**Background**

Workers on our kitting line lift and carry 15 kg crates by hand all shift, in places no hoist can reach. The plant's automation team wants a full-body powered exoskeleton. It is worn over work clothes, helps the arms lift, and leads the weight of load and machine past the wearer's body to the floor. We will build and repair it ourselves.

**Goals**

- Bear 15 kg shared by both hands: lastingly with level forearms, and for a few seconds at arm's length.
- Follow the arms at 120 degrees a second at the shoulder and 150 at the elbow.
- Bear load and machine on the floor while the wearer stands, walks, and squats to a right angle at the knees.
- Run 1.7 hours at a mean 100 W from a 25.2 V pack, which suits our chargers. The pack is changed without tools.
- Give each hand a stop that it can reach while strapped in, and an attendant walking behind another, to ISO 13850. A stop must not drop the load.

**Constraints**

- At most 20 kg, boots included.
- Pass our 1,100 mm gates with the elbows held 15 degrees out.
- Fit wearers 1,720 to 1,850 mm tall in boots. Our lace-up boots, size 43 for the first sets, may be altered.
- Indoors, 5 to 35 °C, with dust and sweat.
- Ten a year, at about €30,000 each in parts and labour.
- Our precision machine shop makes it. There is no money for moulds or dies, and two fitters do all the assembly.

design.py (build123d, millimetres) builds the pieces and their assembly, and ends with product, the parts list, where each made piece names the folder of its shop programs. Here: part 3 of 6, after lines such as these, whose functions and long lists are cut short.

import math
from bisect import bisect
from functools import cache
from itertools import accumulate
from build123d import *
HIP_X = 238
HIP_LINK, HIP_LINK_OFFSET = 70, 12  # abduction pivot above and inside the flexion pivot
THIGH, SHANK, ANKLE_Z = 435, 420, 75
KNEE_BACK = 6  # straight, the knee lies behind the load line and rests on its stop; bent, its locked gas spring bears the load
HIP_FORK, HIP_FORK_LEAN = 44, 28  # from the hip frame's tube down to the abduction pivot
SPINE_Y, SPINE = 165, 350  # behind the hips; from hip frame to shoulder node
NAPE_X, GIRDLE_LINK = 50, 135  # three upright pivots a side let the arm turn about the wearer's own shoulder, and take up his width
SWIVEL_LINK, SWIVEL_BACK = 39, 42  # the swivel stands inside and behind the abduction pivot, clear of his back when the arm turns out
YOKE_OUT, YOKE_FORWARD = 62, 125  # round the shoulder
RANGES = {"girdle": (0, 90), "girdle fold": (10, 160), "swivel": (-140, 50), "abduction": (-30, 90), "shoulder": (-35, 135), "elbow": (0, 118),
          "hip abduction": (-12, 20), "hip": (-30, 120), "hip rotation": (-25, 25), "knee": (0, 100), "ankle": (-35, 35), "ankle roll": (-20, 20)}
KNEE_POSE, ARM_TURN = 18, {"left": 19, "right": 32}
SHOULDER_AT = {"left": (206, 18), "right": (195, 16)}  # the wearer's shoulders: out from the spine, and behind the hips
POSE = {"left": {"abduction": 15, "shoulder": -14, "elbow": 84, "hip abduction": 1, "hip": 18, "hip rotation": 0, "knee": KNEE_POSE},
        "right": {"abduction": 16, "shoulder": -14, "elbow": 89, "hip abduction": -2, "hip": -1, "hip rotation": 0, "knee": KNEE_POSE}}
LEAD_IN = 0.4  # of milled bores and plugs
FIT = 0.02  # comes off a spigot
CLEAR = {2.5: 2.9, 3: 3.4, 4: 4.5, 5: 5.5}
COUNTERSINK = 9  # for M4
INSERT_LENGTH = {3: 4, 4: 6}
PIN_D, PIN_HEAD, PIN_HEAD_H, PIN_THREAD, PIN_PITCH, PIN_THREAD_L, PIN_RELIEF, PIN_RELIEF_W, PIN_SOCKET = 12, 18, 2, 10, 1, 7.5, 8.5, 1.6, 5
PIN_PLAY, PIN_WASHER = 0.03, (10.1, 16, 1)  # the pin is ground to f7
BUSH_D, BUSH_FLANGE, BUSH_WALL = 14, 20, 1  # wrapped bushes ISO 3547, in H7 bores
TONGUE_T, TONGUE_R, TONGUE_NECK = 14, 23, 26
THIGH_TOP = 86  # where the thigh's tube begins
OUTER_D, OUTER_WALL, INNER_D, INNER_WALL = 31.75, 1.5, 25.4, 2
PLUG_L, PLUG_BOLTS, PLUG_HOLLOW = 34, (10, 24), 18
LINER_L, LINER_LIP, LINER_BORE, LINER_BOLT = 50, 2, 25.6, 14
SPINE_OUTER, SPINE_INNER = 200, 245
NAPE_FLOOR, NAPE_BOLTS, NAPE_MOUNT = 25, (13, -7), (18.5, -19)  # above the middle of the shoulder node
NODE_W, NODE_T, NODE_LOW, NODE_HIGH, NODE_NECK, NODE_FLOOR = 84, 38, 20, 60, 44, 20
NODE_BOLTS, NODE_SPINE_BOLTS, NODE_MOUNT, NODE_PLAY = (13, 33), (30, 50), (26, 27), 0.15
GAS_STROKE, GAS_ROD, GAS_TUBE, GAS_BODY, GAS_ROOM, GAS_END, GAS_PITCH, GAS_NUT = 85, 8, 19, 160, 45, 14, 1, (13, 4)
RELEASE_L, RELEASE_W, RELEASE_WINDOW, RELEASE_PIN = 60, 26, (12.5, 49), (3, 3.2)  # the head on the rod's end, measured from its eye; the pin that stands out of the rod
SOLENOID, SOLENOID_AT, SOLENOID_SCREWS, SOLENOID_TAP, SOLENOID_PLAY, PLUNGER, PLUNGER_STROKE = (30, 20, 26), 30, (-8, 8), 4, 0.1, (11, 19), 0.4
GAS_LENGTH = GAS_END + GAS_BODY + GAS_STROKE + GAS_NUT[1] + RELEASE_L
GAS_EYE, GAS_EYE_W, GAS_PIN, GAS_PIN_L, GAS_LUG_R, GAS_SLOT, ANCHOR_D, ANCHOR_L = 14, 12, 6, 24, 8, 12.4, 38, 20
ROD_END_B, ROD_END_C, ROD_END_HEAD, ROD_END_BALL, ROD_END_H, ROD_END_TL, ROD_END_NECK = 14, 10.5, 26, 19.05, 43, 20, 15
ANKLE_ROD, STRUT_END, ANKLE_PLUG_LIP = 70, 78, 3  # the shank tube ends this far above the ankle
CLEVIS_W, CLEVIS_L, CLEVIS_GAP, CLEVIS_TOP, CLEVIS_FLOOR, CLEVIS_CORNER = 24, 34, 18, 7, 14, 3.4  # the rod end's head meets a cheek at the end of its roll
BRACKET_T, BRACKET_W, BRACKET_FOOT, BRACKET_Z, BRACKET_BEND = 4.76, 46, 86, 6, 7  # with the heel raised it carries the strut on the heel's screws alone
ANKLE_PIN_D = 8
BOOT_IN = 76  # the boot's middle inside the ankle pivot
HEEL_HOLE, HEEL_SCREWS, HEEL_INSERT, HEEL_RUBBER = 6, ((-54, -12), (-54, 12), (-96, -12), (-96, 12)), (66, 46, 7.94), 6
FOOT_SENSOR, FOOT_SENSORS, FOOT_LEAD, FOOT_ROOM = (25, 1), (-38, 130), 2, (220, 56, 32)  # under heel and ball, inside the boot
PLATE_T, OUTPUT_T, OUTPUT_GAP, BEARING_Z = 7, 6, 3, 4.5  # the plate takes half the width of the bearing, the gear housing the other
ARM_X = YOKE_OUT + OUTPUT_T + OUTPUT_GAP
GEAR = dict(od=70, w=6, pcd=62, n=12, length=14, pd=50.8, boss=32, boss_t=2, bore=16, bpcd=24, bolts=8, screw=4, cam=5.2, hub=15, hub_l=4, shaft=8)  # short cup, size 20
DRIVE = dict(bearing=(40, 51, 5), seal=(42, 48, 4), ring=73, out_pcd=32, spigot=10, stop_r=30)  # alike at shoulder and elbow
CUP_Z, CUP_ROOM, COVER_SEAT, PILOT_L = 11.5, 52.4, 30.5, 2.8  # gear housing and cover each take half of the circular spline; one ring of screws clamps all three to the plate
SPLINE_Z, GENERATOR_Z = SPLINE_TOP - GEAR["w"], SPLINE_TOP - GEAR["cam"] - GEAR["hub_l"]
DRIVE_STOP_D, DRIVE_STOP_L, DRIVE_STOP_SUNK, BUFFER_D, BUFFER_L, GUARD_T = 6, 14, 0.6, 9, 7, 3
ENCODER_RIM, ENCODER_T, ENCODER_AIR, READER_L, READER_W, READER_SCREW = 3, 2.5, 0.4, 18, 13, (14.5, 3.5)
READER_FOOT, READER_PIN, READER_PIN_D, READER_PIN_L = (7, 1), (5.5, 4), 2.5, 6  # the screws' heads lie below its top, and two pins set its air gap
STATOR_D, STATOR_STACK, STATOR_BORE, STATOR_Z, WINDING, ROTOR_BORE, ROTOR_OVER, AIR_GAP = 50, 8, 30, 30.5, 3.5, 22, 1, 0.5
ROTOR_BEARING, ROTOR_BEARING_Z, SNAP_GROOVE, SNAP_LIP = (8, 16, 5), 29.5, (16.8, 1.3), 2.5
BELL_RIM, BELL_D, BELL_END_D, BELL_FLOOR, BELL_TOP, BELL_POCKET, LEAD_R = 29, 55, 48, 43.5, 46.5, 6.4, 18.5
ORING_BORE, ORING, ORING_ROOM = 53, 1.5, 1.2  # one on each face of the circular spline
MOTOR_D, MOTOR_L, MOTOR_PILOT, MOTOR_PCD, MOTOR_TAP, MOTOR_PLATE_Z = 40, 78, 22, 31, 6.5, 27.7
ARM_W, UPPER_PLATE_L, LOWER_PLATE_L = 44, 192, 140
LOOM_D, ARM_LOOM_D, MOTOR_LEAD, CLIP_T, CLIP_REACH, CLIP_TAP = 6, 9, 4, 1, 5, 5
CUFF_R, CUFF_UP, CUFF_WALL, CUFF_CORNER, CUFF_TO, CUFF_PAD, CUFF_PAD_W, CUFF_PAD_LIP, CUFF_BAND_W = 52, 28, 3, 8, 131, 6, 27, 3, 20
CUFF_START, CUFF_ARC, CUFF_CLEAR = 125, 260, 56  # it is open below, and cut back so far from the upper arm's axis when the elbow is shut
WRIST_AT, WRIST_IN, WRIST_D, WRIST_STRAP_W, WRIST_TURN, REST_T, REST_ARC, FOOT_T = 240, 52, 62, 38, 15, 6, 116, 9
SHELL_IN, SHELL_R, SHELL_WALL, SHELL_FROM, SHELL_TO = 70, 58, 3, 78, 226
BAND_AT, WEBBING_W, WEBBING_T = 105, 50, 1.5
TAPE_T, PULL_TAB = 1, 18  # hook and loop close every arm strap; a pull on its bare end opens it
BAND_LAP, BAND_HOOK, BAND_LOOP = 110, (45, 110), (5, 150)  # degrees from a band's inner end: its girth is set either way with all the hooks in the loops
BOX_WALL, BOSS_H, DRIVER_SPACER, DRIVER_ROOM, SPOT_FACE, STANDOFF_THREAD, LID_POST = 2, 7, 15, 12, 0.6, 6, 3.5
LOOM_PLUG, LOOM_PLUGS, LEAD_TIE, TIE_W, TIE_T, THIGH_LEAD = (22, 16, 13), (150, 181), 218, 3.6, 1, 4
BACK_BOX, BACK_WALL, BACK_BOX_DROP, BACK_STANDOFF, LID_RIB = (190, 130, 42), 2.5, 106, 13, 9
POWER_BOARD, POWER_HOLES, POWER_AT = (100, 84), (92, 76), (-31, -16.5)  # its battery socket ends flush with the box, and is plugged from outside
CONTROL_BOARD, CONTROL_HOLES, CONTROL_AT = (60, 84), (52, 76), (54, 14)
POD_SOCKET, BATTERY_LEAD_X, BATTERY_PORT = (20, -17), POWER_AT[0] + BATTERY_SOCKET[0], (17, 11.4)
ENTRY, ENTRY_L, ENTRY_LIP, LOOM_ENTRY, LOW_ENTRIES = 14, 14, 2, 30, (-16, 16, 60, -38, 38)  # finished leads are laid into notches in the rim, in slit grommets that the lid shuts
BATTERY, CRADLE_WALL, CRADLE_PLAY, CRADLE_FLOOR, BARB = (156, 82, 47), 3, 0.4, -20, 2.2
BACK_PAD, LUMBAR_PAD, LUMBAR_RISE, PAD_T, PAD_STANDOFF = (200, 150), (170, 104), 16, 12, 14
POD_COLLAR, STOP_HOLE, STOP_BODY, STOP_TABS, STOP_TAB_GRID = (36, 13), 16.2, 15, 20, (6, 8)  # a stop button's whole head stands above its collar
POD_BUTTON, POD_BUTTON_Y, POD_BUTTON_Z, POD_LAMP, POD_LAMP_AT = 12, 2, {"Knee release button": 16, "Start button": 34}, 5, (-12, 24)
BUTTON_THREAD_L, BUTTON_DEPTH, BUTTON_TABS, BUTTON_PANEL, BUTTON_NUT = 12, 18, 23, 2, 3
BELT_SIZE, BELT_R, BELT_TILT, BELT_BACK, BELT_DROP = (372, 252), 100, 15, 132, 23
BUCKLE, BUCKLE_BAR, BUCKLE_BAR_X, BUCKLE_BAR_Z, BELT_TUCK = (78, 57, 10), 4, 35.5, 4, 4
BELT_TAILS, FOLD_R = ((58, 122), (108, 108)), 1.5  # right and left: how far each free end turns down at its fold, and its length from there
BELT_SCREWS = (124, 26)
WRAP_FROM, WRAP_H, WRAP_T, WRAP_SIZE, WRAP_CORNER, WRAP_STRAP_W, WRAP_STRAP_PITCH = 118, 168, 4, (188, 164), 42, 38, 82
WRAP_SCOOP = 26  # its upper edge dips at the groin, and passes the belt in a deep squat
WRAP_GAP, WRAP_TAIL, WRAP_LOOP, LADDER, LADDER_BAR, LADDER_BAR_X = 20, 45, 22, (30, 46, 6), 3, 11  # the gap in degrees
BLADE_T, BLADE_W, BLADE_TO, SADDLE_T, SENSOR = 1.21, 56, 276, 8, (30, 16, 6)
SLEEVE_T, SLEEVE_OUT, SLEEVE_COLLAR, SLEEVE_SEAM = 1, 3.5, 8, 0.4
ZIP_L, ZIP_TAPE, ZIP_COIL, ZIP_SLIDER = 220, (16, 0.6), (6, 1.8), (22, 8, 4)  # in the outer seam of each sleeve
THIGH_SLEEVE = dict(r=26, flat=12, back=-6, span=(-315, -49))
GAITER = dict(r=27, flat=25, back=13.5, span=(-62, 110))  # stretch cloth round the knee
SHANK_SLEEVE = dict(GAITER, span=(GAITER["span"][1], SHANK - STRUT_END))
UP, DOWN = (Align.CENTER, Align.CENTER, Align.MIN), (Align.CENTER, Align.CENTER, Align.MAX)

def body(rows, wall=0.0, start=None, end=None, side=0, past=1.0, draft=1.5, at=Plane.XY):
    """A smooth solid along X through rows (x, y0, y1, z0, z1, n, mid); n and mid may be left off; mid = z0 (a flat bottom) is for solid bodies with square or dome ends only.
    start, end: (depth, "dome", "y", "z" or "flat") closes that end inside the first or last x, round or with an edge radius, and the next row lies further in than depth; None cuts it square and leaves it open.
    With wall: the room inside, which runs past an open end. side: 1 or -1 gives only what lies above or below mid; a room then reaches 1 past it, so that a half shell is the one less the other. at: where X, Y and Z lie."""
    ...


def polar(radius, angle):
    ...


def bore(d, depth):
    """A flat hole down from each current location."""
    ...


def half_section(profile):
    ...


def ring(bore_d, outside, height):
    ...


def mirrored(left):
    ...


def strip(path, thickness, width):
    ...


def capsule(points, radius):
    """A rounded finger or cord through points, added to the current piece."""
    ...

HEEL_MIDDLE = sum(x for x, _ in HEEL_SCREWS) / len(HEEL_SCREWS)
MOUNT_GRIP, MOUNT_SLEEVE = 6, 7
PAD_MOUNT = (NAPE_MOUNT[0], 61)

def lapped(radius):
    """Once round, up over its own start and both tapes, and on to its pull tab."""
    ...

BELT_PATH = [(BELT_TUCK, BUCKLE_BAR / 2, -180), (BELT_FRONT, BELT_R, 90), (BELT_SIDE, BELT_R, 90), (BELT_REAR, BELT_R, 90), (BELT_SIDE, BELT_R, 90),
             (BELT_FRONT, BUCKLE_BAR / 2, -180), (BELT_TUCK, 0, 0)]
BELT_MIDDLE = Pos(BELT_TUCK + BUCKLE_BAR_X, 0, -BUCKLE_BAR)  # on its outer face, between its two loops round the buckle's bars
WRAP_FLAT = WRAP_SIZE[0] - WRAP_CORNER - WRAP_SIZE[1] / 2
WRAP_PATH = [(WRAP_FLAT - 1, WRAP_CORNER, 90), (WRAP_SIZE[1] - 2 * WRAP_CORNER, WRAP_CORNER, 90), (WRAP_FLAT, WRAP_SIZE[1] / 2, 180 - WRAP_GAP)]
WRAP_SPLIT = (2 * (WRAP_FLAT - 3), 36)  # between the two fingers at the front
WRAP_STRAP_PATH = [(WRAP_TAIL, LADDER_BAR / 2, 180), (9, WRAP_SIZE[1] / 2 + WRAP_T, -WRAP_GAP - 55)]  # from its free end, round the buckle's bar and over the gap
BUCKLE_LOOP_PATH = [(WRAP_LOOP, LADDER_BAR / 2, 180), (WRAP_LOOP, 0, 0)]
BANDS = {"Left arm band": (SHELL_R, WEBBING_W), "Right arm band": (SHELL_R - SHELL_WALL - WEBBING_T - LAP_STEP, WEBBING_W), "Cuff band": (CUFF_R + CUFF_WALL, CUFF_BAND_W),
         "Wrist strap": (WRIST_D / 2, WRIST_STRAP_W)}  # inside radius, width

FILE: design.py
LEFT_BAND_PATH, RIGHT_BAND_PATH, CUFF_BAND_PATH, WRIST_PATH = (lapped(radius) for radius, _ in BANDS.values())
CUFF_PAD_PATH = [(0, CUFF_R - CUFF_PAD, CUFF_ARC)]


def fold_slant(turn):
    """How far the fold lies from square to the webbing, how far along its middle is, and how far the webbing creeps along it."""
    slant = math.radians(90 - turn / 2)
    return math.degrees(slant), WEBBING_W / 2 * math.tan(slant) + 1, math.pi * (FOLD_R + WEBBING_T / 2) * math.tan(slant)


def belt_tail(turn, length):
    """A free end of the belt: it runs along +x, folds over toward +z and hangs toward -y."""
    (slant, middle, creep), half = fold_slant(turn), WEBBING_W / 2
    along = Vector(polar(1, slant - 90))
    centre, across = Vector(middle, 0, WEBBING_T + FOLD_R), half / -along.Y
    with BuildPart() as tail:
        for start, heading, run in ((Vector(middle, 0), 180, middle), (centre + along * creep + (0, 0, FOLD_R), -turn, length)):
            end, side = Vector(polar(run, heading)), Vector(polar(half, heading + 90))
            with BuildSketch(Plane(start, (1, 0, 0), (0, 0, 1))):
                Polygon(along * -across, end - side, end + side, along * across, align=None)
            extrude(amount=WEBBING_T)
        with BuildSketch(Plane((middle, 0, WEBBING_T / 2), along, polar(1, slant))) as edge:
            Rectangle(2 * across, WEBBING_T)
        add(Solid.extrude_linear_with_rotation(edge.sketch.face(), centre, along * creep, 180))
    return tail.part


def make_hip_belt():
    """One length of webbing; both ends go round the buckle's bars and hang free, to be drawn tight."""
    with BuildPart() as belt:
        add(strip(BELT_PATH, WEBBING_T, WEBBING_W))
        add(belt_tail(*BELT_TAILS[0]).mirror(Plane.YZ))
        with Locations((2 * BELT_MIDDLE.position.X, 0)):
            add(belt_tail(*BELT_TAILS[1]))
        with Locations(BELT_MIDDLE * Pos(0, 0, -BELT_SIZE[1] - WEBBING_T)):
            with GridLocations(*BELT_SCREWS, 2, 2):
                bore(CLEAR[4], WEBBING_T)
    return belt.part


def make_thigh_wrap():
    with BuildPart() as wrap:
        add(strip(WRAP_PATH, WRAP_T, WRAP_H))
        with BuildSketch():
            SlotOverall(*WRAP_SPLIT)
            split(bisect_by=Plane.YZ)
        extrude(amount=WRAP_T, mode=Mode.SUBTRACT)
        middle = Pos(WRAP_PATH[0][0] - WRAP_FLAT, -WRAP_H / 2, WRAP_T + WRAP_SIZE[1] / 2)
        for angle in range(-10, 180, 20):
            with BuildSketch(middle * Rot(0, -90 - angle, 0)):
                with Locations((WRAP_SIZE[1] / 2, polar(WRAP_SCOOP, angle)[1])):
                    Rectangle(4 * WRAP_T, 2 * WRAP_SCOOP, align=(Align.CENTER, Align.MAX))
        loft(mode=Mode.SUBTRACT)
    return wrap.part


def make_thigh_wrap_right():
    return mirrored(make_thigh_wrap())


def make_wrap_strap():
    return strip(WRAP_STRAP_PATH, WEBBING_T, WRAP_STRAP_W)


def make_left_arm_band():
    return strip(LEFT_BAND_PATH, WEBBING_T, WEBBING_W)

def make_right_arm_band():
    return strip(RIGHT_BAND_PATH, WEBBING_T, WEBBING_W)


def make_cuff_pad():
    return strip(CUFF_PAD_PATH, CUFF_PAD, CUFF_PAD_W)


def make_cuff_band():
    return strip(CUFF_BAND_PATH, WEBBING_T, CUFF_BAND_W)


def make_buckle_loop():
    return strip(BUCKLE_LOOP_PATH, WEBBING_T, WRAP_STRAP_W)


def make_wrist_strap():
    return strip(WRIST_PATH, WEBBING_T, WRIST_STRAP_W)


def make_guard_pad():
    """Pads the eye of a drive's link toward the wearer"""
    return ring(DRIVE["out_pcd"] + COUNTERSINK + 2, 2 * DRIVE["stop_r"] + BUFFER_D, GUARD_T)


def make_back_pad():
    with BuildPart() as pad:
        with BuildSketch():
            RectangleRounded(*BACK_PAD, 40)
            with Locations(*((s * PAD_MOUNT[0], PAD_MOUNT[1]) for s in (-1, 1))):  # over the plate's screws
                Circle(5.5, mode=Mode.SUBTRACT)
        extrude(amount=PAD_T)
    return pad.part


def make_lumbar_pad():
    with BuildPart() as pad:
        with BuildSketch():
            with Locations((0, LUMBAR_RISE)):
                RectangleRounded(*LUMBAR_PAD, 25)
            with GridLocations(*BELT_SCREWS, 2, 2):
                Circle(6.5, mode=Mode.SUBTRACT)
        extrude(amount=PAD_T)
    return pad.part


def make_cuff_blade():
    """Stiff fore and aft, springy sideways; x runs down from the hip"""
    with BuildPart() as blade:
        with BuildSketch() as outline:
            Polygon((THIGH_TOP, -12), (WRAP_FROM, -12), (WRAP_FROM + 30, -BLADE_W / 2), (BLADE_TO, -BLADE_W / 2),
                    (BLADE_TO, BLADE_W / 2), (WRAP_FROM + 30, BLADE_W / 2), (WRAP_FROM, 12), (THIGH_TOP, 12), align=None)
            fillet(outline.vertices(), 8)
            with Locations(*((THIGH_TOP + x, 0) for x in PLUG_BOLTS)):
                Circle(CLEAR[5] / 2, mode=Mode.SUBTRACT)
        extrude(amount=BLADE_T)
    return blade.part


def make_blade_saddle():
    """The thigh tube runs along x through the origin"""
    with BuildPart() as saddle:
        with Locations((PLUG_L / 2 - 1, 0, -OUTER_D / 2 - SADDLE_T)):
            Box(PLUG_L - 4, 24, SADDLE_T + 4, align=UP)
        Cylinder(OUTER_D / 2, 100, rotation=(0, 90, 0), mode=Mode.SUBTRACT)
        with Locations(*((x, 0) for x in PLUG_BOLTS)):
            Hole(CLEAR[5] / 2)
    return saddle.part


def sleeve_path(sleeve):
    """From the seam in the middle of its outer side, once round."""
    edge = (sleeve["flat"] - SLEEVE_SEAM) / 2
    return [(edge, sleeve["r"], 180), (sleeve["flat"], sleeve["r"], 180), (edge, 0, 0)]


def sleeve_length(sleeve):
    return sleeve["span"][1] - sleeve["span"][0]


def make_thigh_sleeve():
    return strip(sleeve_path(THIGH_SLEEVE), SLEEVE_T, sleeve_length(THIGH_SLEEVE))


def make_shank_sleeve():
    return strip(sleeve_path(SHANK_SLEEVE), SLEEVE_T, sleeve_length(SHANK_SLEEVE))


def make_knee_gaiter():
    return strip(sleeve_path(GAITER), SLEEVE_T, sleeve_length(GAITER))


def sleeve_collar(sleeve, d, tube_back):
    """Holds an end of the sleeve open round the tube; x runs backward, y outward"""
    with BuildPart() as collar:
        with BuildSketch():
            with Locations((sleeve["back"] - tube_back, SLEEVE_OUT)):
                SlotCenterToCenter(sleeve["flat"], 2 * sleeve["r"])
        extrude(amount=SLEEVE_COLLAR / 2, both=True)
        Hole(d / 2 + 0.15)
        with Locations((0, d / 2 + 4)):  # for the sensors' lead
            Hole(THIGH_LEAD / 2 + 0.5)
    return collar.part


def make_upper_sleeve_collar():
    return sleeve_collar(THIGH_SLEEVE, OUTER_D, 0)


def make_lower_sleeve_collar():
    return sleeve_collar(SHANK_SLEEVE, INNER_D, -KNEE_BACK)


# ================================================================ Bought parts
CAP_HEAD = {2.5: (4.5, 2), 3: (5.5, 2.5), 4: (7, 3), 5: (8.5, 4)}  # diameter, key
BUTTON_HEAD = {2.5: (4.7, 1.5), 3: (5.7, 2), 4: (7.6, 2.5), 5: (9.5, 3)}


def key_socket(across, top, depth):
    with BuildSketch(Plane.XY.offset(top)) as socket:
        RegularPolygon(across / 2, 6, major_radius=False)
    extrude(socket.sketch, -depth, mode=Mode.SUBTRACT)


def make_cap_screw(d, length):
    with BuildPart() as screw:
        Cylinder(CAP_HEAD[d][0] / 2, d, align=UP)
        Cylinder(d / 2, length, align=DOWN)
        key_socket(CAP_HEAD[d][1], d, 0.55 * d)
    return screw.part


def make_button_screw(d, length):
    head, key = BUTTON_HEAD[d]
    with BuildPart() as screw:
        with BuildSketch(Plane.XZ):
            with BuildLine():
                Polyline((0.4 * d + 0.1, 0.55 * d), (0, 0.55 * d), (0, -length), (d / 2, -length), (d / 2, 0), (head / 2, 0), (head / 2, 0.08 * d))
                RadiusArc((head / 2, 0.08 * d), (0.4 * d + 0.1, 0.55 * d), -0.6 * head)
            make_face()
        revolve()
        key_socket(key, 0.55 * d, 0.35 * d)
    return screw.part


def make_countersunk_screw(d, length):
    with BuildPart() as screw:
        Cone(d / 2, 1.12 * d, 0.62 * d, align=DOWN)
        Cylinder(d / 2, length, align=DOWN)
        key_socket(BUTTON_HEAD[d][1], 0, 0.44 * d)
    return screw.part


def make_set_screw(d, length):
    with BuildPart() as screw:
        Cylinder(d / 2, length, align=DOWN)
        key_socket(d / 2, 0, d / 2)
    return screw.part


def make_nut(d, across, height, collar=0):
    with BuildPart() as nut:
        with BuildSketch():
            RegularPolygon(across / 2, 6, major_radius=False)
        extrude(amount=height)
        if collar:
            Cylinder(across / 2 - 0.25, height + collar, align=UP)
        Hole(d / 2)
    return nut.part


def make_dowel(d, length):
    with BuildPart() as pin:
        Cylinder(d / 2, length, align=UP)
        chamfer(pin.edges().filter_by(GeomType.CIRCLE), 0.4)
    return pin.part


def make_standoff(length):
    with BuildPart() as post:
        with BuildSketch():
            RegularPolygon(5.5 / 2, 6, major_radius=False)
        extrude(amount=length)
        Cylinder(1.5, STANDOFF_THREAD, align=DOWN)
        with Locations((0, 0, length)):
            bore(3, STANDOFF_THREAD)
    return post.part


def make_ankle_rod():
    with BuildPart() as rod:
        Cylinder(5, ANKLE_ROD, align=DOWN)
    return rod.part


def make_insert(d):
    with BuildPart() as insert:
        Cylinder((d + 1) / 2, INSERT_LENGTH[d], align=DOWN)
        Hole(d / 2)
    return insert.part


def make_o_ring(inside):
    with BuildPart() as seal:
        Torus((inside + ORING) / 2, ORING / 2)
    return seal.part


def make_flanged_bush(length, d=PIN_D):
    """Sold oversize, and drawn as it sits in its bore."""
    outside, flange = d + 2 * BUSH_WALL, d + BUSH_FLANGE - PIN_D
    with BuildPart() as bush:
        revolve(half_section([(d, BUSH_WALL - length, 0), (outside, BUSH_WALL - length), (outside, 0), (flange, 0, 0), (flange, BUSH_WALL, 0), (d, BUSH_WALL, 0.5)]))
    return bush.part


def make_inner_ring(d, outside, width):
    return ring(d, d + 0.32 * (outside - d), width)


def make_outer_ring(d, outside, width):
    with BuildPart() as race:
        add(ring(d + 0.32 * (outside - d) + 0.2, outside, width))
        chamfer(race.edges().filter_by(GeomType.CIRCLE).group_by(SortBy.RADIUS)[-1], 0.3)
        with Locations((0, 0, 0), (0, 0, width)):  # the seals lie below the faces
            Cylinder((d + 0.72 * (outside - d)) / 2, 0.6, mode=Mode.SUBTRACT)
    return race.part


def make_roller_ring(d, outside, width, outer):
    """A ring of a crossed roller bearing; the rollers are drawn as a ridge on the inner one"""
    pitch, middle = (d + outside) / 2 - 0.3, width / 2
    profile = ([(pitch + 0.5, 0, 0), (outside, 0, 0.2), (outside, width, 0.2), (pitch + 0.5, width, 0), (pitch + 0.5, middle + 1.2), (pitch + 2.9, middle), (pitch + 0.5, middle - 1.2)] if outer else
               [(d, 0, 0.2), (pitch - 0.5, 0, 0), (pitch - 0.5, middle - 1.45), (pitch + 2.4, middle, 0), (pitch - 0.5, middle + 1.45), (pitch - 0.5, width, 0), (d, width, 0.2)])
    with BuildPart() as race:
        revolve(half_section(profile))
    return race.part


def make_lip_seal(d, outside, width):
    with BuildPart() as seal:
        revolve(half_section([(d + 1.5, 0, 0), (outside, 0), (outside, width), (outside - 2, width, 0), (outside - 2, 1), (d + 3, 1), (d + 1.6, width - 0.5), (d, width - 0.5, 0), (d, width - 1.5)]))
    return seal.part


def make_circular_spline(gear):
    with BuildPart() as spline:
        Cylinder(gear["od"] / 2, gear["w"], align=UP)
        chamfer(spline.edges().filter_by(GeomType.CIRCLE), LEAD_IN)
        Hole(0.501 * gear["pd"])  # the fine teeth are drawn as smooth faces
        with PolarLocations(gear["pcd"] / 2, gear["n"]):
            Hole(1.75)
    return spline.part


def make_flexspline(gear):
    r, t, low, b = 0.4965 * gear["pd"], 0.01 * gear["pd"], gear["w"] - gear["length"], gear["boss"] / 2
    with BuildPart() as cup:
        with BuildSketch(Plane.XZ):
            Polygon((0, low), (b, low), (b, low + t / 2), (r - 4 * t, low + t / 2), (r - t / 2, low + 4 * t), (r - t / 2, -t), (r, 0), (r, gear["w"]), (r - 1.5 * t, gear["w"]),
                    (r - 1.5 * t, low + 4.5 * t), (r - 4.5 * t, low + 1.5 * t), (b, low + 1.5 * t), (b, low + gear["boss_t"]), (0, low + gear["boss_t"]), align=None)
        revolve()
        Hole(gear["bore"] / 2)
        with PolarLocations(gear["bpcd"] / 2, gear["bolts"]):
            Hole(CLEAR[gear["screw"]] / 2)
    return cup.part


def set_screw_planes(gear, out):
    return [Plane((*polar(gear["shaft"] / 2 + out, a), gear["hub_l"] / 2), (0, 0, 1), polar(1, a)) for a in (-45, 45)]


def make_wave_generator(gear):
    """Its hub points into the cup."""
    ball, middle, top = 0.07 * gear["pd"], 0.41 * gear["pd"], gear["hub_l"] + gear["cam"]
    with BuildPart() as generator:
        with Locations((0, 0, top)):
            Cylinder(0.478 * gear["pd"], gear["cam"], align=DOWN)
        with BuildSketch(Plane.XY.offset(top)):  # between the races of its thin bearing
            Circle(middle + 0.4 * ball)
            Circle(middle - 0.4 * ball, mode=Mode.SUBTRACT)
        extrude(amount=-gear["w"] / 3, mode=Mode.SUBTRACT)
        Cylinder(gear["hub"] / 2, gear["hub_l"], align=UP)
        Hole(gear["shaft"] / 2)
        with Locations(*set_screw_planes(gear, 6)):
            bore(3, 7)
    return generator.part


def make_stator_stack():
    with BuildPart() as stack:
        add(ring(STATOR_BORE, STATOR_D, STATOR_STACK))
        with PolarLocations(STATOR_BORE / 2, 18):
            Box(2.4, 1.2, STATOR_STACK, align=UP, mode=Mode.SUBTRACT)  # slot mouths
    return stack.part


def make_stator_windings():
    outer, inner = STATOR_D / 2 - 1.8, STATOR_BORE / 2 + 1.3
    with BuildPart() as windings:
        with BuildSketch(Plane.XY.offset(-WINDING), Plane.XY.offset(STATOR_STACK)):
            Circle(outer)
            Circle(inner, mode=Mode.SUBTRACT)
        extrude(amount=WINDING)
        with Locations((0, 0, -WINDING), (0, 0, STATOR_STACK + WINDING)):
            with PolarLocations((outer + inner) / 2, 18, 10):
                Box(outer - inner + 2, 0.8, WINDING * 1.5, mode=Mode.SUBTRACT)  # between the coils
    return windings.part


def make_hall_board():
    with BuildPart() as sensors:
        add(ring(STATOR_BORE + 0.8, STATOR_D - 4, 1.2))
        split(bisect_by=Plane.YZ)
        with PolarLocations(STATOR_BORE / 2 + 0.65, 3, -12, 36):
            Box(1, 2.8, WINDING - 0.2, align=DOWN)
    return sensors.part


def make_magnet_rotor():
    outer = STATOR_BORE / 2 - AIR_GAP
    with BuildPart() as rotor:
        add(ring(ROTOR_BORE, 2 * outer, STATOR_STACK + 2 * ROTOR_OVER))
        with PolarLocations(outer, 20):
            Box(4, 0.5, STATOR_STACK + 2 * ROTOR_OVER, align=UP, mode=Mode.SUBTRACT)  # between the magnets
    return rotor.part


def make_elbow_motor():
    with BuildPart() as motor:
        seam = MOTOR_L - 12  # the sensors' cap
        revolve(half_section([(8.2, -2, 0), (MOTOR_PILOT - FIT, -2), (MOTOR_PILOT - FIT, 0), (MOTOR_D, 0), (MOTOR_D, seam), (MOTOR_D - 2, seam), (MOTOR_D - 2, seam + 1),
                              (MOTOR_D, seam + 1), (MOTOR_D, MOTOR_L, 2), (0, MOTOR_L), (0, seam - 4), (21, seam - 4), (21, 8), (8.2, 8, 0)]))
        with PolarLocations(MOTOR_PCD / 2, 4, 45):
            Cylinder(1.5, MOTOR_TAP, align=UP, mode=Mode.SUBTRACT)
    return motor.part


def make_elbow_motor_rotor():
    with BuildPart() as rotor:
        with Locations((0, 0, 8.5)):
            Cylinder(GEAR["shaft"] / 2, 8.5 + COVER_SEAT - GENERATOR_Z, align=DOWN)
            Cylinder(10, MOTOR_L - 26, align=UP)
    return rotor.part


def make_encoder_ring(drive):
    return ring(drive["seal"][0] + 0.05, drive["seal"][0] + 2 * ENCODER_RIM, ENCODER_T)


def make_encoder_reader():
    with BuildPart() as reader:
        Box(READER_L, READER_W, ENCODER_T, align=(Align.MIN, Align.CENTER, Align.MAX))
        with Locations((READER_L, 0, -READER_FOOT[1])):
            Box(2 * READER_FOOT[0], READER_W, ENCODER_T, align=DOWN, mode=Mode.SUBTRACT)
        for (x, y), d in ((READER_SCREW, CLEAR[2.5]), (READER_PIN, READER_PIN_D + FIT)):
            with Locations((x, -y), (x, y)):
                Hole(d / 2)
    return reader.part


def block(size, radius):
    with BuildPart() as piece:
        with BuildSketch():
            RectangleRounded(*size[:2], radius)
        extrude(amount=size[2])
    return piece.part


def make_strain_gauge():
    return block((12, 5, 0.8), 1)


def make_thigh_sensor():
    with BuildPart() as sensor:
        add(block(SENSOR, 3))
        with GridLocations(PLUG_BOLTS[1] - PLUG_BOLTS[0], 1, 2, 1):
            Hole(CLEAR[5] / 2)
    return sensor.part


def make_foot_sensor():
    with BuildPart() as sensor:
        Cylinder(FOOT_SENSOR[0] / 2, FOOT_SENSOR[1], align=UP)
    return sensor.part


def make_zip(length):
    """Along x, with its slider at the upper end."""
    with BuildPart() as fastener:
        for width, height in (ZIP_TAPE, ZIP_COIL):
            Box(length, width, height, align=UP)
        with Locations((ZIP_SLIDER[0] - length / 2, 0, ZIP_TAPE[1])):
            add(block(ZIP_SLIDER, 3))
    return fastener.part


def make_loom_plug():
    with BuildPart() as pair:
        add(block(LOOM_PLUG, 1))
        with Locations((6.5, 0, LOOM_PLUG[2])):
            Box(7, 5, 2.5, align=UP)  # latch
    return pair.part


def cable_tie(under, width, height, tail):
    """Round an arm plate and what lies on it, with its tail left standing."""
    half, top = ARM_W / 2, PLATE_T + height
    with BuildPart() as tie:
        with BuildSketch(Plane.YZ):
            held = Polygon((-half, -under), (half, -under), (half, PLATE_T), (width / 2, top), (-width / 2, top), (-half, PLATE_T), align=None)
            offset(amount=TIE_T)
            add(held, mode=Mode.SUBTRACT)
            with Locations((0, top)):
                Rectangle(5, 5, align=(Align.CENTER, Align.MIN))
                Rectangle(TIE_T, tail, align=(Align.CENTER, Align.MIN))
        extrude(amount=TIE_W / 2, both=True)
    return tie.part


def make_cable_tie():
    return cable_tie(PLATE_T, *LOOM_PLUG[1:], 24)


def make_lead_tie():
    """Holds the elbow motor's two leads to the elbow plate."""
    return cable_tie(0, 8, 4, 56)


def make_frame_tie():
    """Round the hip frame's tube, which runs along x, and the two leads that lie on it."""
    with BuildPart() as tie:
        with BuildSketch(Plane.YZ):
            for grown, mode in ((TIE_T, Mode.ADD), (0, Mode.SUBTRACT)):
                Circle(INNER_D / 2 + grown, mode=mode)
                with Locations((0, INNER_D / 2)):
                    RectangleRounded(2 * (THIGH_LEAD + grown), 2 * (THIGH_LEAD + grown), THIGH_LEAD / 2 + grown, mode=mode)
            with Locations((0, -INNER_D / 2 - TIE_T / 2)):
                Rectangle(5, 4, align=(Align.CENTER, Align.MAX))
        extrude(amount=TIE_W / 2, both=True)
    return tie.part


def make_loom_clip(d, screw):
    """The origin is under its screw; the loom runs along y."""
    reach = CLIP_REACH + d / 2
    with BuildPart() as clip:
        with BuildSketch(Plane.XZ):
            with Locations((reach, 0)):
                Rectangle(reach + screw + 0.5, 2 * CLIP_T, align=(Align.MAX, Align.MIN))
            with Locations((reach, d / 2 + CLIP_T)):
                Circle(d / 2 + CLIP_T)
                Circle(d / 2, mode=Mode.SUBTRACT)
        extrude(amount=screw + 0.5, both=True)
        Hole(screw / 2 + 0.1)
    return clip.part


def make_grommet():
    wall = BELL_TOP - BELL_FLOOR
    with BuildPart() as grommet:
        revolve(half_section([(4.2, -1, 0), (8.4, -1), (8.4, 0, 0), (6, 0), (6, wall), (8.4, wall, 0), (8.4, wall + 1.5, 0.7), (4.2, wall + 1.5, 0)]))
    return grommet.part


def make_slit_grommet(lead):
    """The lead runs along z and is pressed in through the slit; the box's wall lies under z = 0, its lid toward +x."""
    with BuildPart() as grommet:
        with Locations((-ENTRY_LIP / 2, 0, -BACK_WALL / 2)):
            Box(ENTRY + ENTRY_LIP, ENTRY + 2 * ENTRY_LIP, ENTRY_L)
            Box(2 * ENTRY, 2 * ENTRY, BACK_WALL, mode=Mode.SUBTRACT)
        Box(ENTRY, ENTRY, BACK_WALL, align=DOWN)
        Cylinder(lead / 2, 2 * ENTRY_L, mode=Mode.SUBTRACT)
        Box(ENTRY, 0.2, 2 * ENTRY_L, align=(Align.MIN, Align.CENTER, Align.CENTER), mode=Mode.SUBTRACT)
    return grommet.part


def make_main_switch():
    with BuildPart() as switch:
        Cylinder(11.5, 2, align=UP)
        Cylinder(8.3, 5, align=UP)
        Cylinder(10, 14, align=DOWN)
        with Locations((0, 0, -BACK_WALL)):
            Box(21.2, 4, 2, align=DOWN)  # snap wings
        with GridLocations(1, 7, 1, 2):
            Box(4.8, 0.8, 22, align=DOWN)
    return switch.part


def make_stop_button_body():
    with BuildPart() as button:
        Cylinder(10, 5, align=UP)
        Cylinder(8, 9.5, align=DOWN)
        Cylinder(7.5, STOP_BODY, align=DOWN)
        with GridLocations(*STOP_TAB_GRID, 2, 2):
            Box(2.8, 0.5, STOP_TABS, align=DOWN)
    return button.part


def make_stop_button_head():
    with BuildPart() as head:
        with Locations((0, 0, 13)):
            Cylinder(15, 14, align=UP)
            fillet(head.edges().group_by(Axis.Z)[-1], 7)
            Cylinder(6.5, 8, align=DOWN)
    return head.part


def make_push_button():
    """Flush in its bezel, so that nothing that brushes it can press it."""
    with BuildPart() as button:
        revolve(half_section([(0, -BUTTON_DEPTH), (POD_BUTTON - 2, -BUTTON_DEPTH), (POD_BUTTON - 2, -BUTTON_THREAD_L), (POD_BUTTON, -BUTTON_THREAD_L), (POD_BUTTON, 0),
                              (14, 0, 0), (14, 1.5, 0.8), (9, 1.5), (9, 1.8, 0.2), (0, 1.8)]))
        with GridLocations(5, 1, 2, 1):
            Box(0.5, 2.2, BUTTON_TABS, align=DOWN)
    return button.part


def make_push_button_nut():
    """Behind a panel of BUTTON_PANEL, in the button's frame."""
    with BuildPart() as nut:
        with BuildSketch(Plane.XY.offset(-BUTTON_PANEL)):
            RegularPolygon(7, 6, major_radius=False)
            Circle(POD_BUTTON / 2 + 0.04, mode=Mode.SUBTRACT)
        extrude(amount=-BUTTON_NUT)
    return nut.part


def make_lamp():
    with BuildPart() as lamp:
        Cylinder(POD_LAMP / 2, 7.6, align=UP)
        fillet(lamp.edges().group_by(Axis.Z)[-1], 2.4)
        Cylinder(2.9, 1, align=DOWN)
        with GridLocations(2, 1, 3, 1):
            Box(0.5, 0.5, 5, align=DOWN)
    return lamp.part


def make_battery():
    with BuildPart() as pack:
        Box(*BATTERY, align=(Align.CENTER, Align.MIN, Align.CENTER))
        fillet(pack.edges().filter_by(Axis.Y), 5)
        with Locations((BATTERY_LEAD_X, BATTERY[1], 0)):
            Box(18, 16, 10)  # keyed socket
    return pack.part


def make_belt_buckle():
    _, width, height = BUCKLE
    with BuildPart() as buckle:
        add(block(BUCKLE, 2.5))
        chamfer(buckle.edges().group_by(Axis.Z)[-1], 1.5)
        with Locations(*((s * BUCKLE_BAR_X, 0, BUCKLE_BAR_Z) for s in (-1, 1))):
            Box(BUCKLE_BAR + 6, WEBBING_W + 1, 3 * height, mode=Mode.SUBTRACT)
            Cylinder(BUCKLE_BAR / 2, WEBBING_W + 2, rotation=(90, 0, 0))
        with Locations((-6, width / 2 + 5), (-6, -width / 2 - 5)):  # where the prongs are pressed
            Hole(11)
        with Locations((14, 0, height)):
            Box(0.8, width, 3, mode=Mode.SUBTRACT)
    return buckle.part


def make_strap_buckle():
    with BuildPart() as buckle:
        add(block(LADDER, 2))
        with Locations(*((s * LADDER_BAR_X, 0, WEBBING_T + LADDER_BAR / 2) for s in (-1, 1))):
            Box(LADDER_BAR + 6, WRAP_STRAP_W + 1, 3 * LADDER[2], mode=Mode.SUBTRACT)
            Cylinder(LADDER_BAR / 2, WRAP_STRAP_W + 2, rotation=(90, 0, 0))
    return buckle.part


def make_snap_ring():
    with BuildPart() as clip:
        add(ring(13.3, SNAP_GROOVE[0], 1.2))
        Box(SNAP_GROOVE[0], 4, 3, align=(Align.MIN, Align.CENTER, Align.CENTER), mode=Mode.SUBTRACT)
    return clip.part


def make_gas_spring_tube():
    """Its eye is at the origin; piston, valve, oil and gas are left undrawn."""
    with BuildPart() as cylinder:
        with Locations(Plane.YZ.offset(GAS_END + GAS_BODY)):
            Cylinder(GAS_TUBE / 2, GAS_BODY, align=DOWN)
            fillet(cylinder.edges().filter_by(GeomType.CIRCLE), 2)
            bore(GAS_ROD + 0.2, GAS_BODY - GAS_ROOM)
        Cylinder(GAS_EYE / 2, GAS_EYE_W)
        with Locations(Plane.YZ):
            Cylinder(GAS_ROD / 2 + 0.5, GAS_END, align=UP)
        Hole(GAS_PIN / 2 + 0.05)
    return cylinder.part


def make_gas_spring_rod():
    """Hollow, for the release pin; its threaded end is at the origin."""
    return ring(RELEASE_PIN[0] + 0.1, GAS_ROD, GAS_LENGTH - GAS_STROKE - GAS_END - GAS_ROOM - RELEASE_WINDOW[1])


def make_gas_spring_release_pin():
    return make_dowel(RELEASE_PIN[0], GAS_BODY - GAS_ROOM)


SOLENOID_HOLES = [Plane((x, SOLENOID[1] / 2, 0), z_dir=(0, 1, 0)) for x in SOLENOID_SCREWS]


def make_solenoid():
    """It pushes toward -x."""
    with BuildPart() as coil:
        Box(*SOLENOID)
        fillet(coil.edges().filter_by(Axis.Z), 1.5)
        with Locations(Plane.YZ.offset(SOLENOID[0] / 2)):
            bore(PLUNGER[0] + 0.2, PLUNGER[1] + PLUNGER_STROKE)
            bore(RELEASE_PIN[0] + 0.1, SOLENOID[0])
        with Locations(*SOLENOID_HOLES):
            bore(3, SOLENOID_TAP)
    return coil.part


def make_solenoid_plunger():
    """At rest its tip stands just off the release pin: the rod is screwed in so far, and locked by its nut."""
    with BuildPart() as plunger:
        with Locations(Plane.YZ.offset(SOLENOID[0] / 2)):
            Cylinder(PLUNGER[0] / 2, PLUNGER[1], align=DOWN)
            Cylinder(RELEASE_PIN[0] / 2, RELEASE_WINDOW[1] - RELEASE_PIN[1] - SOLENOID_PLAY - SOLENOID_AT + SOLENOID[0] / 2, align=DOWN)
    return plunger.part


def make_rod_end():
    """The ball's bore runs along x, the shank points up."""
    with BuildPart() as eye:
        Cylinder(ROD_END_HEAD / 2, ROD_END_C, rotation=(0, 90, 0))
        fillet(eye.edges().filter_by(GeomType.CIRCLE), 1.5)
        with BuildSketch(Plane.XY.offset(ROD_END_H)):
            RegularPolygon(8.5, 6, major_radius=False)
        extrude(amount=-6.5)
        with Locations((0, 0, ROD_END_H)):
            Cylinder(ROD_END_NECK / 2, ROD_END_H - (ROD_END_BALL + ROD_END_HEAD) / 4, align=DOWN)
            bore(10, ROD_END_TL)
        Sphere(ROD_END_BALL / 2 + 0.03, rotation=(0, 90, 0), mode=Mode.SUBTRACT)
    return eye.part


def make_rod_end_ball():
    with BuildPart() as ball:
        Sphere(ROD_END_BALL / 2, rotation=(0, 90, 0))
        Box(ROD_END_B, 20, 20, mode=Mode.INTERSECT)
        Cylinder(5, 20, rotation=(0, 90, 0), mode=Mode.SUBTRACT)
    return ball.part


def make_misalignment_spacer():
    """Its spigot is pressed into the rod end's ball; its neck lets the eye tilt."""
    face, out = ROD_END_B / 2, CLEVIS_GAP / 2 - 0.1
    with BuildPart() as spacer:
        revolve(half_section([(ANKLE_PIN_D + 2 * FIT, 0.5, 0), (10, 0.5), (10, face), (11, face, 0), (11, out), (ANKLE_PIN_D + 2 * FIT, out)]))
    return spacer.part


# The boot's frame: x forward from the ankle, z up from the floor.
SOLE_OUTLINE = ((-82, 0), (-68, 36), (-25, 47), (40, 45), (125, 57), (190, 46), (226, 0), (196, -46), (128, -57), (45, -44), (-25, -47), (-68, -36))
SOLE_H = 30
FOOT_ROWS = [(-76, -40, 40, 10, 110, 2.6, 45), (-20, -44, 44, 10, 135, 2.6, 45), (40, -43, 43, 10, 128, 2.4, 42), (90, -49, 49, 10, 102, 2.4, 40),
             (135, -53, 53, 10, 86, 2.7, 38), (220, -46, 46, 10, 80, 2.8, 38)]
BOOT_SHAFT = ((60, -66, 70, 40), (100, -66, 76, 45), (140, -60, 58, 46), (190, -60, 54, 46), (238, -65, 59, 47))  # height, back, front, half width
TOE_CAP, HEEL_COUNTER, BOOT_COLLAR, BOOT_TONGUE, OVERLAY, WELT, LACE_W = 128, -12, 216, (60, 50), 1.5, 3, 44


@cache
def make_boot_sole():
    with BuildPart() as sole:
        with BuildSketch():
            with BuildLine():
                Spline(*SOLE_OUTLINE, periodic=True)
            make_face()
        extrude(amount=SOLE_H, dir=(0, 0, 1))
        chamfer(sole.edges().group_by(Axis.Z)[-1], WELT)
        with BuildSketch(Plane.XZ):  # arch, tread and toe spring
            Polygon((32, 0), (85, 0), (60, 10), (34, 12), align=None)
            Polygon((170, 0), (230, 0), (230, 11), align=None)
            with Locations(*((x, 0) for x in (-62, -42, 100, 120, 140, 160))):
                Rectangle(6, 8)
        extrude(amount=70, both=True, mode=Mode.SUBTRACT)
        Box(BRACKET_W + 1, 140, BRACKET_Z + BRACKET_T, align=UP, mode=Mode.SUBTRACT)  # cut for the bracket and the insert
        with Locations((0, BOOT_IN + HEEL_MIDDLE - HEEL_INSERT[0] / 2, BRACKET_Z + BRACKET_T + HEEL_RUBBER)):
            Box(HEEL_INSERT[1] + 0.4, 100, HEEL_INSERT[2], align=(Align.CENTER, Align.MIN, Align.MIN), mode=Mode.SUBTRACT)
        with Locations(*((y, BOOT_IN + x, BRACKET_Z + BRACKET_T + HEEL_RUBBER) for x, y in HEEL_SCREWS)):
            bore(MOUNT_SLEEVE, HEEL_RUBBER)
    return sole.part


def make_boot_sole_right():
    return mirrored(make_boot_sole())


def padded(rows, by):
    """The rows of a layer that is sewn on over a body."""
    return [(x, y0 - by, y1 + by, z0 - by, z1 + by, *rest) for x, y0, y1, z0, z1, *rest in rows]

def boot_upper(lean, outside):
    """The shaft leans forward with the shin."""
    ahead = lambda z: max(z - ANKLE_Z - 25, 0) * math.tan(math.radians(lean))
    rows = [(z, back + ahead(z), front + ahead(z), -half, half, 2.3, 0) for z, back, front, half in BOOT_SHAFT]
    upright = Plane((0, 0, 0), (0, 0, 1), (0, 1, 0))
    lacing = [(118, 90), (98, 98), (78, 108), (67 + ahead(124), 124), (57 + ahead(144), 144), (54 + ahead(166), 166), (53 + ahead(188), 188), (55 + ahead(210), 210)]
    with BuildPart() as boot:
        add(body(FOOT_ROWS, start=(36, "dome"), end=(52, "dome"), draft=0))
        add(body(padded(FOOT_ROWS, OVERLAY), start=(36, "dome"), end=(52, "dome"), draft=0, at=Plane((OVERLAY, 0, 0))).split(Plane.YZ.offset(TOE_CAP)))
        add(body(padded(FOOT_ROWS, OVERLAY), start=(36, "dome"), end=(52, "dome"), draft=0, at=Plane((-OVERLAY, 0, 0))).split(-Plane.YZ.offset(HEEL_COUNTER)))
        add(body(rows, draft=0, at=upright))
        add(body(padded(rows, OVERLAY), draft=0, at=upright).split(Plane.XY.offset(BOOT_COLLAR)))
        split(bisect_by=Plane.XY.offset(SOLE_H))
        for k, (x, z) in enumerate(lacing):
            with Locations(Pos(x - 1, 0, z - 1) * Rot(90 + (14 if k % 2 else -14), 0, 0)):
                Cylinder(2.6, LACE_W)
                with Locations((0, 0, -LACE_W / 2), (0, 0, LACE_W / 2)):  # eyelets
                    Cylinder(4.5, 4)
        add(body(rows, 4, draft=0, at=upright), mode=Mode.SUBTRACT)
        with BuildSketch(Plane.XY.offset(SOLE_H)):  # room for the foot
            with Locations((sum(FOOT_SENSORS) / 2, 0)):
                SlotOverall(*FOOT_ROOM[:2])
        extrude(amount=FOOT_ROOM[2], mode=Mode.SUBTRACT)
        with Locations(Plane((FOOT_SENSORS[0], 0, SOLE_H + 5), z_dir=(0, -outside, 0))):  # for the foot sensors' lead
            bore(2 * FOOT_LEAD, FOOT_ROOM[1])
        with Locations((60 + ahead(238), 0, 250)):  # dip at the tongue
            Cylinder(28, 70, rotation=(0, 90, 0), mode=Mode.SUBTRACT)
        with BuildPart():  # the tongue stands in it
            with BuildSketch(Plane.YZ.offset(ahead(238))):
                with Locations((0, 238)):
                    RectangleRounded(*BOOT_TONGUE, 14, align=(Align.CENTER, Align.MAX))
            extrude(amount=70)
            add(body(rows, 3, draft=0, at=upright), mode=Mode.INTERSECT)
            add(body(rows, 8, draft=0, at=upright), mode=Mode.SUBTRACT)
    return boot.part


def make_left_boot():
    return boot_upper(KNEE_POSE - POSE["left"]["hip"], 1)


def make_right_boot():
    return boot_upper(KNEE_POSE - POSE["right"]["hip"], -1)


# The glove's frame: x from the wrist strap to the knuckles, y toward the thumb, z toward the palm.
HAND_ROWS = [(10, -26, 26, -25, 25, 2), (36, -32, 34, -23, 25, 2.3), (60, -37, 41, -17, 27, 2.8), (90, -37, 41, -7, 29, 3)]
BACK_GUARD, BACK_GUARD_AT, BACK_GUARD_T = (24, 44), (48, 2), 2.5


@cache
def make_left_glove():
    with BuildPart() as glove:
        Cylinder(WRIST_D / 2, 44, rotation=(0, 90, 0))
        fillet(glove.edges().filter_by(GeomType.CIRCLE), 3)
        add(body(HAND_ROWS, end=(16, "dome"), draft=0))
        with BuildPart():  # a ribbed pad on the back of the hand
            with BuildSketch():
                with Locations(BACK_GUARD_AT):
                    RectangleRounded(*BACK_GUARD, 7)
                    with GridLocations(10, 1, 2, 1):
                        SlotOverall(BACK_GUARD[1] - 12, 4, rotation=90, mode=Mode.SUBTRACT)
            extrude(amount=-WRIST_D / 2)
            add(body(HAND_ROWS, end=(16, "dome"), draft=0, at=Plane.XY.offset(-BACK_GUARD_T)), mode=Mode.INTERSECT)
        capsule([(70, 28, 11), (97, 29, 24), (99, 28, 54)], 8.5)  # the index finger is half open
        for y, reach in ((10, 95), (-8, 92), (-26, 86)):
            capsule([(68, y, 10), (reach, y - 1, 23), (reach - 10, y - 1, 41), (reach - 29, y - 1, 39)], 8)
        capsule([(36, 18, 10), (58, 41, 28), (78, 44, 42)], 10)
        with Locations(Plane((-22, 0, 0), z_dir=(-1, 0, 0))):
            bore(WRIST_D - 12, 36)
    return glove.part


def make_right_glove():
    return mirrored(make_left_glove())


# ================================================================ Layout
PLACES, BODIES, JOINS, JOINTS, STOPS, COUPLES, LOOPS, SLINGS, BENDS, CABLES, TOOLS = {}, {"trunk": []}, [], [], [], [], [], [], [], [], []
X, Y, Z = Vector(1, 0, 0), Vector(0, 1, 0), Vector(0, 0, 1)


def girdle(turn, shoulder):
    """The angles of the three upright pivots that turn an arm so far inward about the wearer's shoulder."""
    to_shoulder = Vector(SWIVEL_LINK + ARM_X - SHELL_IN, -SWIVEL_BACK - YOKE_FORWARD).rotate(Axis.Z, -turn)
    span = Vector(shoulder) - to_shoulder - (NAPE_X, SPINE_Y)
    way, half = math.degrees(math.atan2(span.Y, span.X)), math.degrees(math.acos(span.length / 2 / GIRDLE_LINK))
    return {"girdle": round(way + half, 1), "girdle fold": round(2 * half, 1), "swivel": round(turn + way - half, 1)}


POSE = {side: girdle(ARM_TURN[side], SHOULDER_AT[side]) | pose for side, pose in POSE.items()}


class Frame:
    """A place on a body. Everything is laid out for the left side, and mirrored for the right."""

    def __init__(self, body, place, side="left"):
        self.body, self.place, self.side, self.hand = body, place, side, 1 if side == "left" else -1

    def at(self, x=0, y=0, z=0, x_dir=X, z_dir=Z, turn=0):
        return self.moved(Plane((x, y, z), x_dir, z_dir).location * Rot(0, 0, turn))

    def moved(self, place):
        return Frame(self.body, self.place * (place.location if isinstance(place, Plane) else place), self.side)

    def on(self, link):
        return Frame(f"{self.side} {link}", self.place, self.side)

    def world(self, v):
        return [v.X * self.hand, v.Y, v.Z]

    def point(self, x=0, y=0, z=0):
        return self.world((self.place * Pos(x, y, z)).position)

    def way(self, v):
        return self.world((self.place * Pos(Vector(v).normalized())).position - self.place.position)

    def circle(self, diameter, count, z, phase=0, z_dir=Z):
        return [self.at(*polar(diameter / 2, phase + 360 * k / count), z, z_dir=z_dir) for k in range(count)]

    def fit(self, piece, across="y"):
        """A copy here. On the right it is turned over across the piece's own plane of symmetry."""
        plane, flip = Plane(self.place), lambda v: Vector(v.X * self.hand, v.Y, v.Z)
        PLACES.setdefault(piece, []).append(Plane(flip(plane.origin), flip(plane.x_dir), flip(plane.z_dir) * (self.hand if across == "z" else 1)).location)
        copy = f"{piece}-{len(PLACES[piece])}"
        BODIES.setdefault(self.body, []).append(copy)
        return copy

    def put(self, *copies, way=Z, travel=60):
        return {"put": list(copies), "from": self.way(way), "travel": travel}

    def steered(self, piece, *moves):
        """In by several straight moves, which are given from its place outward."""
        return {"put": [self.fit(piece)], "path": [[v * Vector(move).length for v in self.way(move)] for move in moves]}

    def add(self, piece, way=Z, travel=60):
        return self.put(self.fit(piece), way=way, travel=travel)

    def built(self, name, steps, way=Z, travel=60):
        """Built aside, then brought in."""
        return [{"group": f"{self.side} {name}", "steps": steps}, self.put(f"@{self.side} {name}", way=way, travel=travel)]

    def via(self, x, y, z, heading):
        return [self.body, self.point(x, y, z), self.way(heading)]


def first(*copies):
    return {"put": list(copies)}


def wrapped(*copies, how="wound"):
    """Laid round what is there, then closed by stitches, hook and loop or its own head"""
    return {"put": list(copies), "in_place": how}


def band_steps(name, start, host):
    """A band about the y axis of start, its inner end toward -z, with its two tapes."""
    radius = BANDS[name][0] + WEBBING_T
    band = start.at(z=-radius).fit(name)
    tapes = [start.moved(Rot(0, -span[0], 0)).at(z=-radius - layers * TAPE_T).fit(f"{name} {kind} tape") for kind, span, layers in (("loop", BAND_LOOP, 1), ("hook", BAND_HOOK, 2))]
    return [joined(wrapped(band), host, "glue"), *(joined(wrapped(tape), band, "sew") for tape in tapes)]  # bonded at its middle only, so that both ends draw tight


def several(piece, frames, travel=50):
    return frames[0].put(*(frame.fit(piece) for frame in frames), travel=travel)


def joined(step, other, how):
    JOINS.extend([copy, other, how] for copy in step["put"])
    return step


def inserts(d, frames, host):
    return joined(several(f"Insert M{d}", frames, 10), host, "press")  # knurled and melted in


def cross_bolts(frames, grip, length):
    """Through bolts along each frame's z, centred on it."""
    return [several(f"Button screw M5x{length}", [f.at(z=grip / 2) for f in frames], length + 5), several("Locknut M5", [f.at(z=-grip / 2, z_dir=-Z) for f in frames], 15)]


def hinge(name, frame, moving, axis, posed, **more):
    JOINTS.append({"name": f"{frame.side} {name}", "type": "hinge", "on": frame.body, "moves": moving.body, "at": frame.point(), "axis": frame.way(axis * frame.hand), **more})
    if name in RANGES:
        JOINTS[-1]["range"] = [round(a - posed, 2) for a in RANGES[name]]
    return JOINTS[-1]


def angles(side, upright):
    return {f"{side} {joint}": round(angle - POSE[side].get(joint, 0), 1) for joint, angle in upright.items()}


def stops(joint, *pairs):
    STOPS.extend({"joint": joint["name"], "at": end, "between": list(pair)} for end, pair in zip(joint["range"], pairs * 2))


def cable(d, colour, *through):
    CABLES.append({"d": d, "finish": f"{colour} rubber", "through": list(through)})


def waves(strut, swing, crests):
    """A lead's slack under the sleeve, on the outer side of a strut that rises toward -x."""
    return [strut.via(-up, swing * (-1) ** k, OUTER_D / 2 + 4, -X) for k, up in enumerate(crests)]


def pivot(kind, name, fork, fork_copy, tongue, tongue_copy, axis, **more):
    """The steps that fit the tongue's two bushes, the fork's stop, and the pin that joins the two."""
    title, cheek, ear = f"{kind['size']} pivot", kind["tongue"] / 2, kind["fork"] / 2
    bushes = [joined(tongue.at(z=s * cheek, z_dir=Z * s).add(f"{title} bush", travel=20), tongue_copy, "press") for s in (-1, 1)]
    pads = [fork.at(-kind["stop_at"], 0, z).fit("Stop pad") for z in sorted({-cheek, cheek - TONGUE_T})]  # one by each ear of a wide fork
    stop = [fork.put(*pads, way=X), joined(fork.at(-kind["stop_at"], 0, -kind["stop"] / 2).add(f"{kind['size']} stop pin", travel=kind["stop"] + 7), fork_copy, "press")]
    joined(stop[0], stop[1]["put"][0], "press")
    far = fork.at(z=-ear, z_dir=-Z)
    pin = [fork.at(z=ear).add(f"{title} pin", travel=round(2 * ear) + 12), far.add("Pivot washer", travel=10), far.at(z=PIN_WASHER[2]).add("Pivot nut, thread lock", travel=10)]
    stops(hinge(name, fork, tongue, axis, POSE[fork.side][name], holds_by="load", **more), (tongue_copy, pads[0]))  # it swings free, and the wearer's limb moves and holds it
    return bushes, stop, pin


def telescope(mouth, inner_step, grip=OUTER_D, bolt=40):
    """Liner, inner tube and setting bolt at the mouth of an outer tube, whose z points out of it."""
    return [mouth.add("Tube liner"), *inner_step, *cross_bolts([mouth.at(z=-LINER_BOLT, z_dir=Y)], grip, bolt)]


def leg_frames(side, hip_z):
    pose = POSE[side]
    top = Frame("trunk", Pos(HIP_X - HIP_LINK_OFFSET, 0, hip_z + HIP_LINK), side).at(x_dir=-Z, z_dir=-Y)
    link = top.at(turn=pose["hip abduction"]).on("hip link")
    hip = link.at(HIP_LINK, HIP_LINK_OFFSET, z_dir=Y)
    thigh = hip.at(turn=-pose["hip"]).on("thigh")
    knee = thigh.at(THIGH, KNEE_BACK)
    shank = knee.at(turn=pose["knee"]).on("shank")
    return top.at(turn=HIP_FORK_LEAN), link, hip, thigh, knee, shank, shank.at(SHANK, -KNEE_BACK, x_dir=Z, z_dir=-X)


HIP_Z = ANKLE_Z - min(leg_frames(side, 0)[-1].point()[2] for side in POSE)
LUMBAR = Frame("trunk", Pos(0, SPINE_Y, HIP_Z + HIP_LINK + polar(HIP_FORK, HIP_FORK_LEAN)[0])).at(z_dir=-Y)  # y up, z forward
NAPE = LUMBAR.at(y=SPINE)
CRADLE = LUMBAR.at(z=-NODE_T / 2, x_dir=-X, z_dir=-Z)
BOX = CRADLE.at(y=SPINE - BACK_BOX_DROP)
BOX_FLOOR = BOX.at(z=BACK_STANDOFF)
LID = BOX_FLOOR.at(z=BACK_BOX[2] + BACK_WALL)
POWER, CONTROL = (BOX_FLOOR.at(*at, BOSS_H + 1) for at in (POWER_AT, CONTROL_AT))


def frame_steps():
    """Every tube that isn't set for length is bonded to its node or plug with epoxy, and bolted through."""
    spine, node = LUMBAR.at(y=NODE_FLOOR, z_dir=Y), LUMBAR.fit("Lumbar node")
    left, right = (Frame("trunk", LUMBAR.at(z_dir=Y).place, side) for side in POSE)
    tubes = [spine.add("Spine outer tube"), left.add("Hip frame tube", X), right.put(right.fit("Hip frame tube", "z"), way=X)]
    inner = NAPE.at(y=NAPE_FLOOR, z_dir=-Y).add("Spine inner tube", -Z, 110)
    return [first(node), *(joined(step, node, "glue") for step in tubes),
            *cross_bolts([LUMBAR.at(s * x) for s in (-1, 1) for x in NODE_BOLTS] + [LUMBAR.at(y=y) for y in NODE_SPINE_BOLTS], NODE_T, 45),
            *telescope(spine.at(z=SPINE_OUTER, turn=90), [inner]), joined(NAPE.add("Shoulder node", Y, 70), inner["put"][0], "glue"),
            *cross_bolts([NAPE.at(y=y) for y in NAPE_BOLTS], NODE_T, 45)]
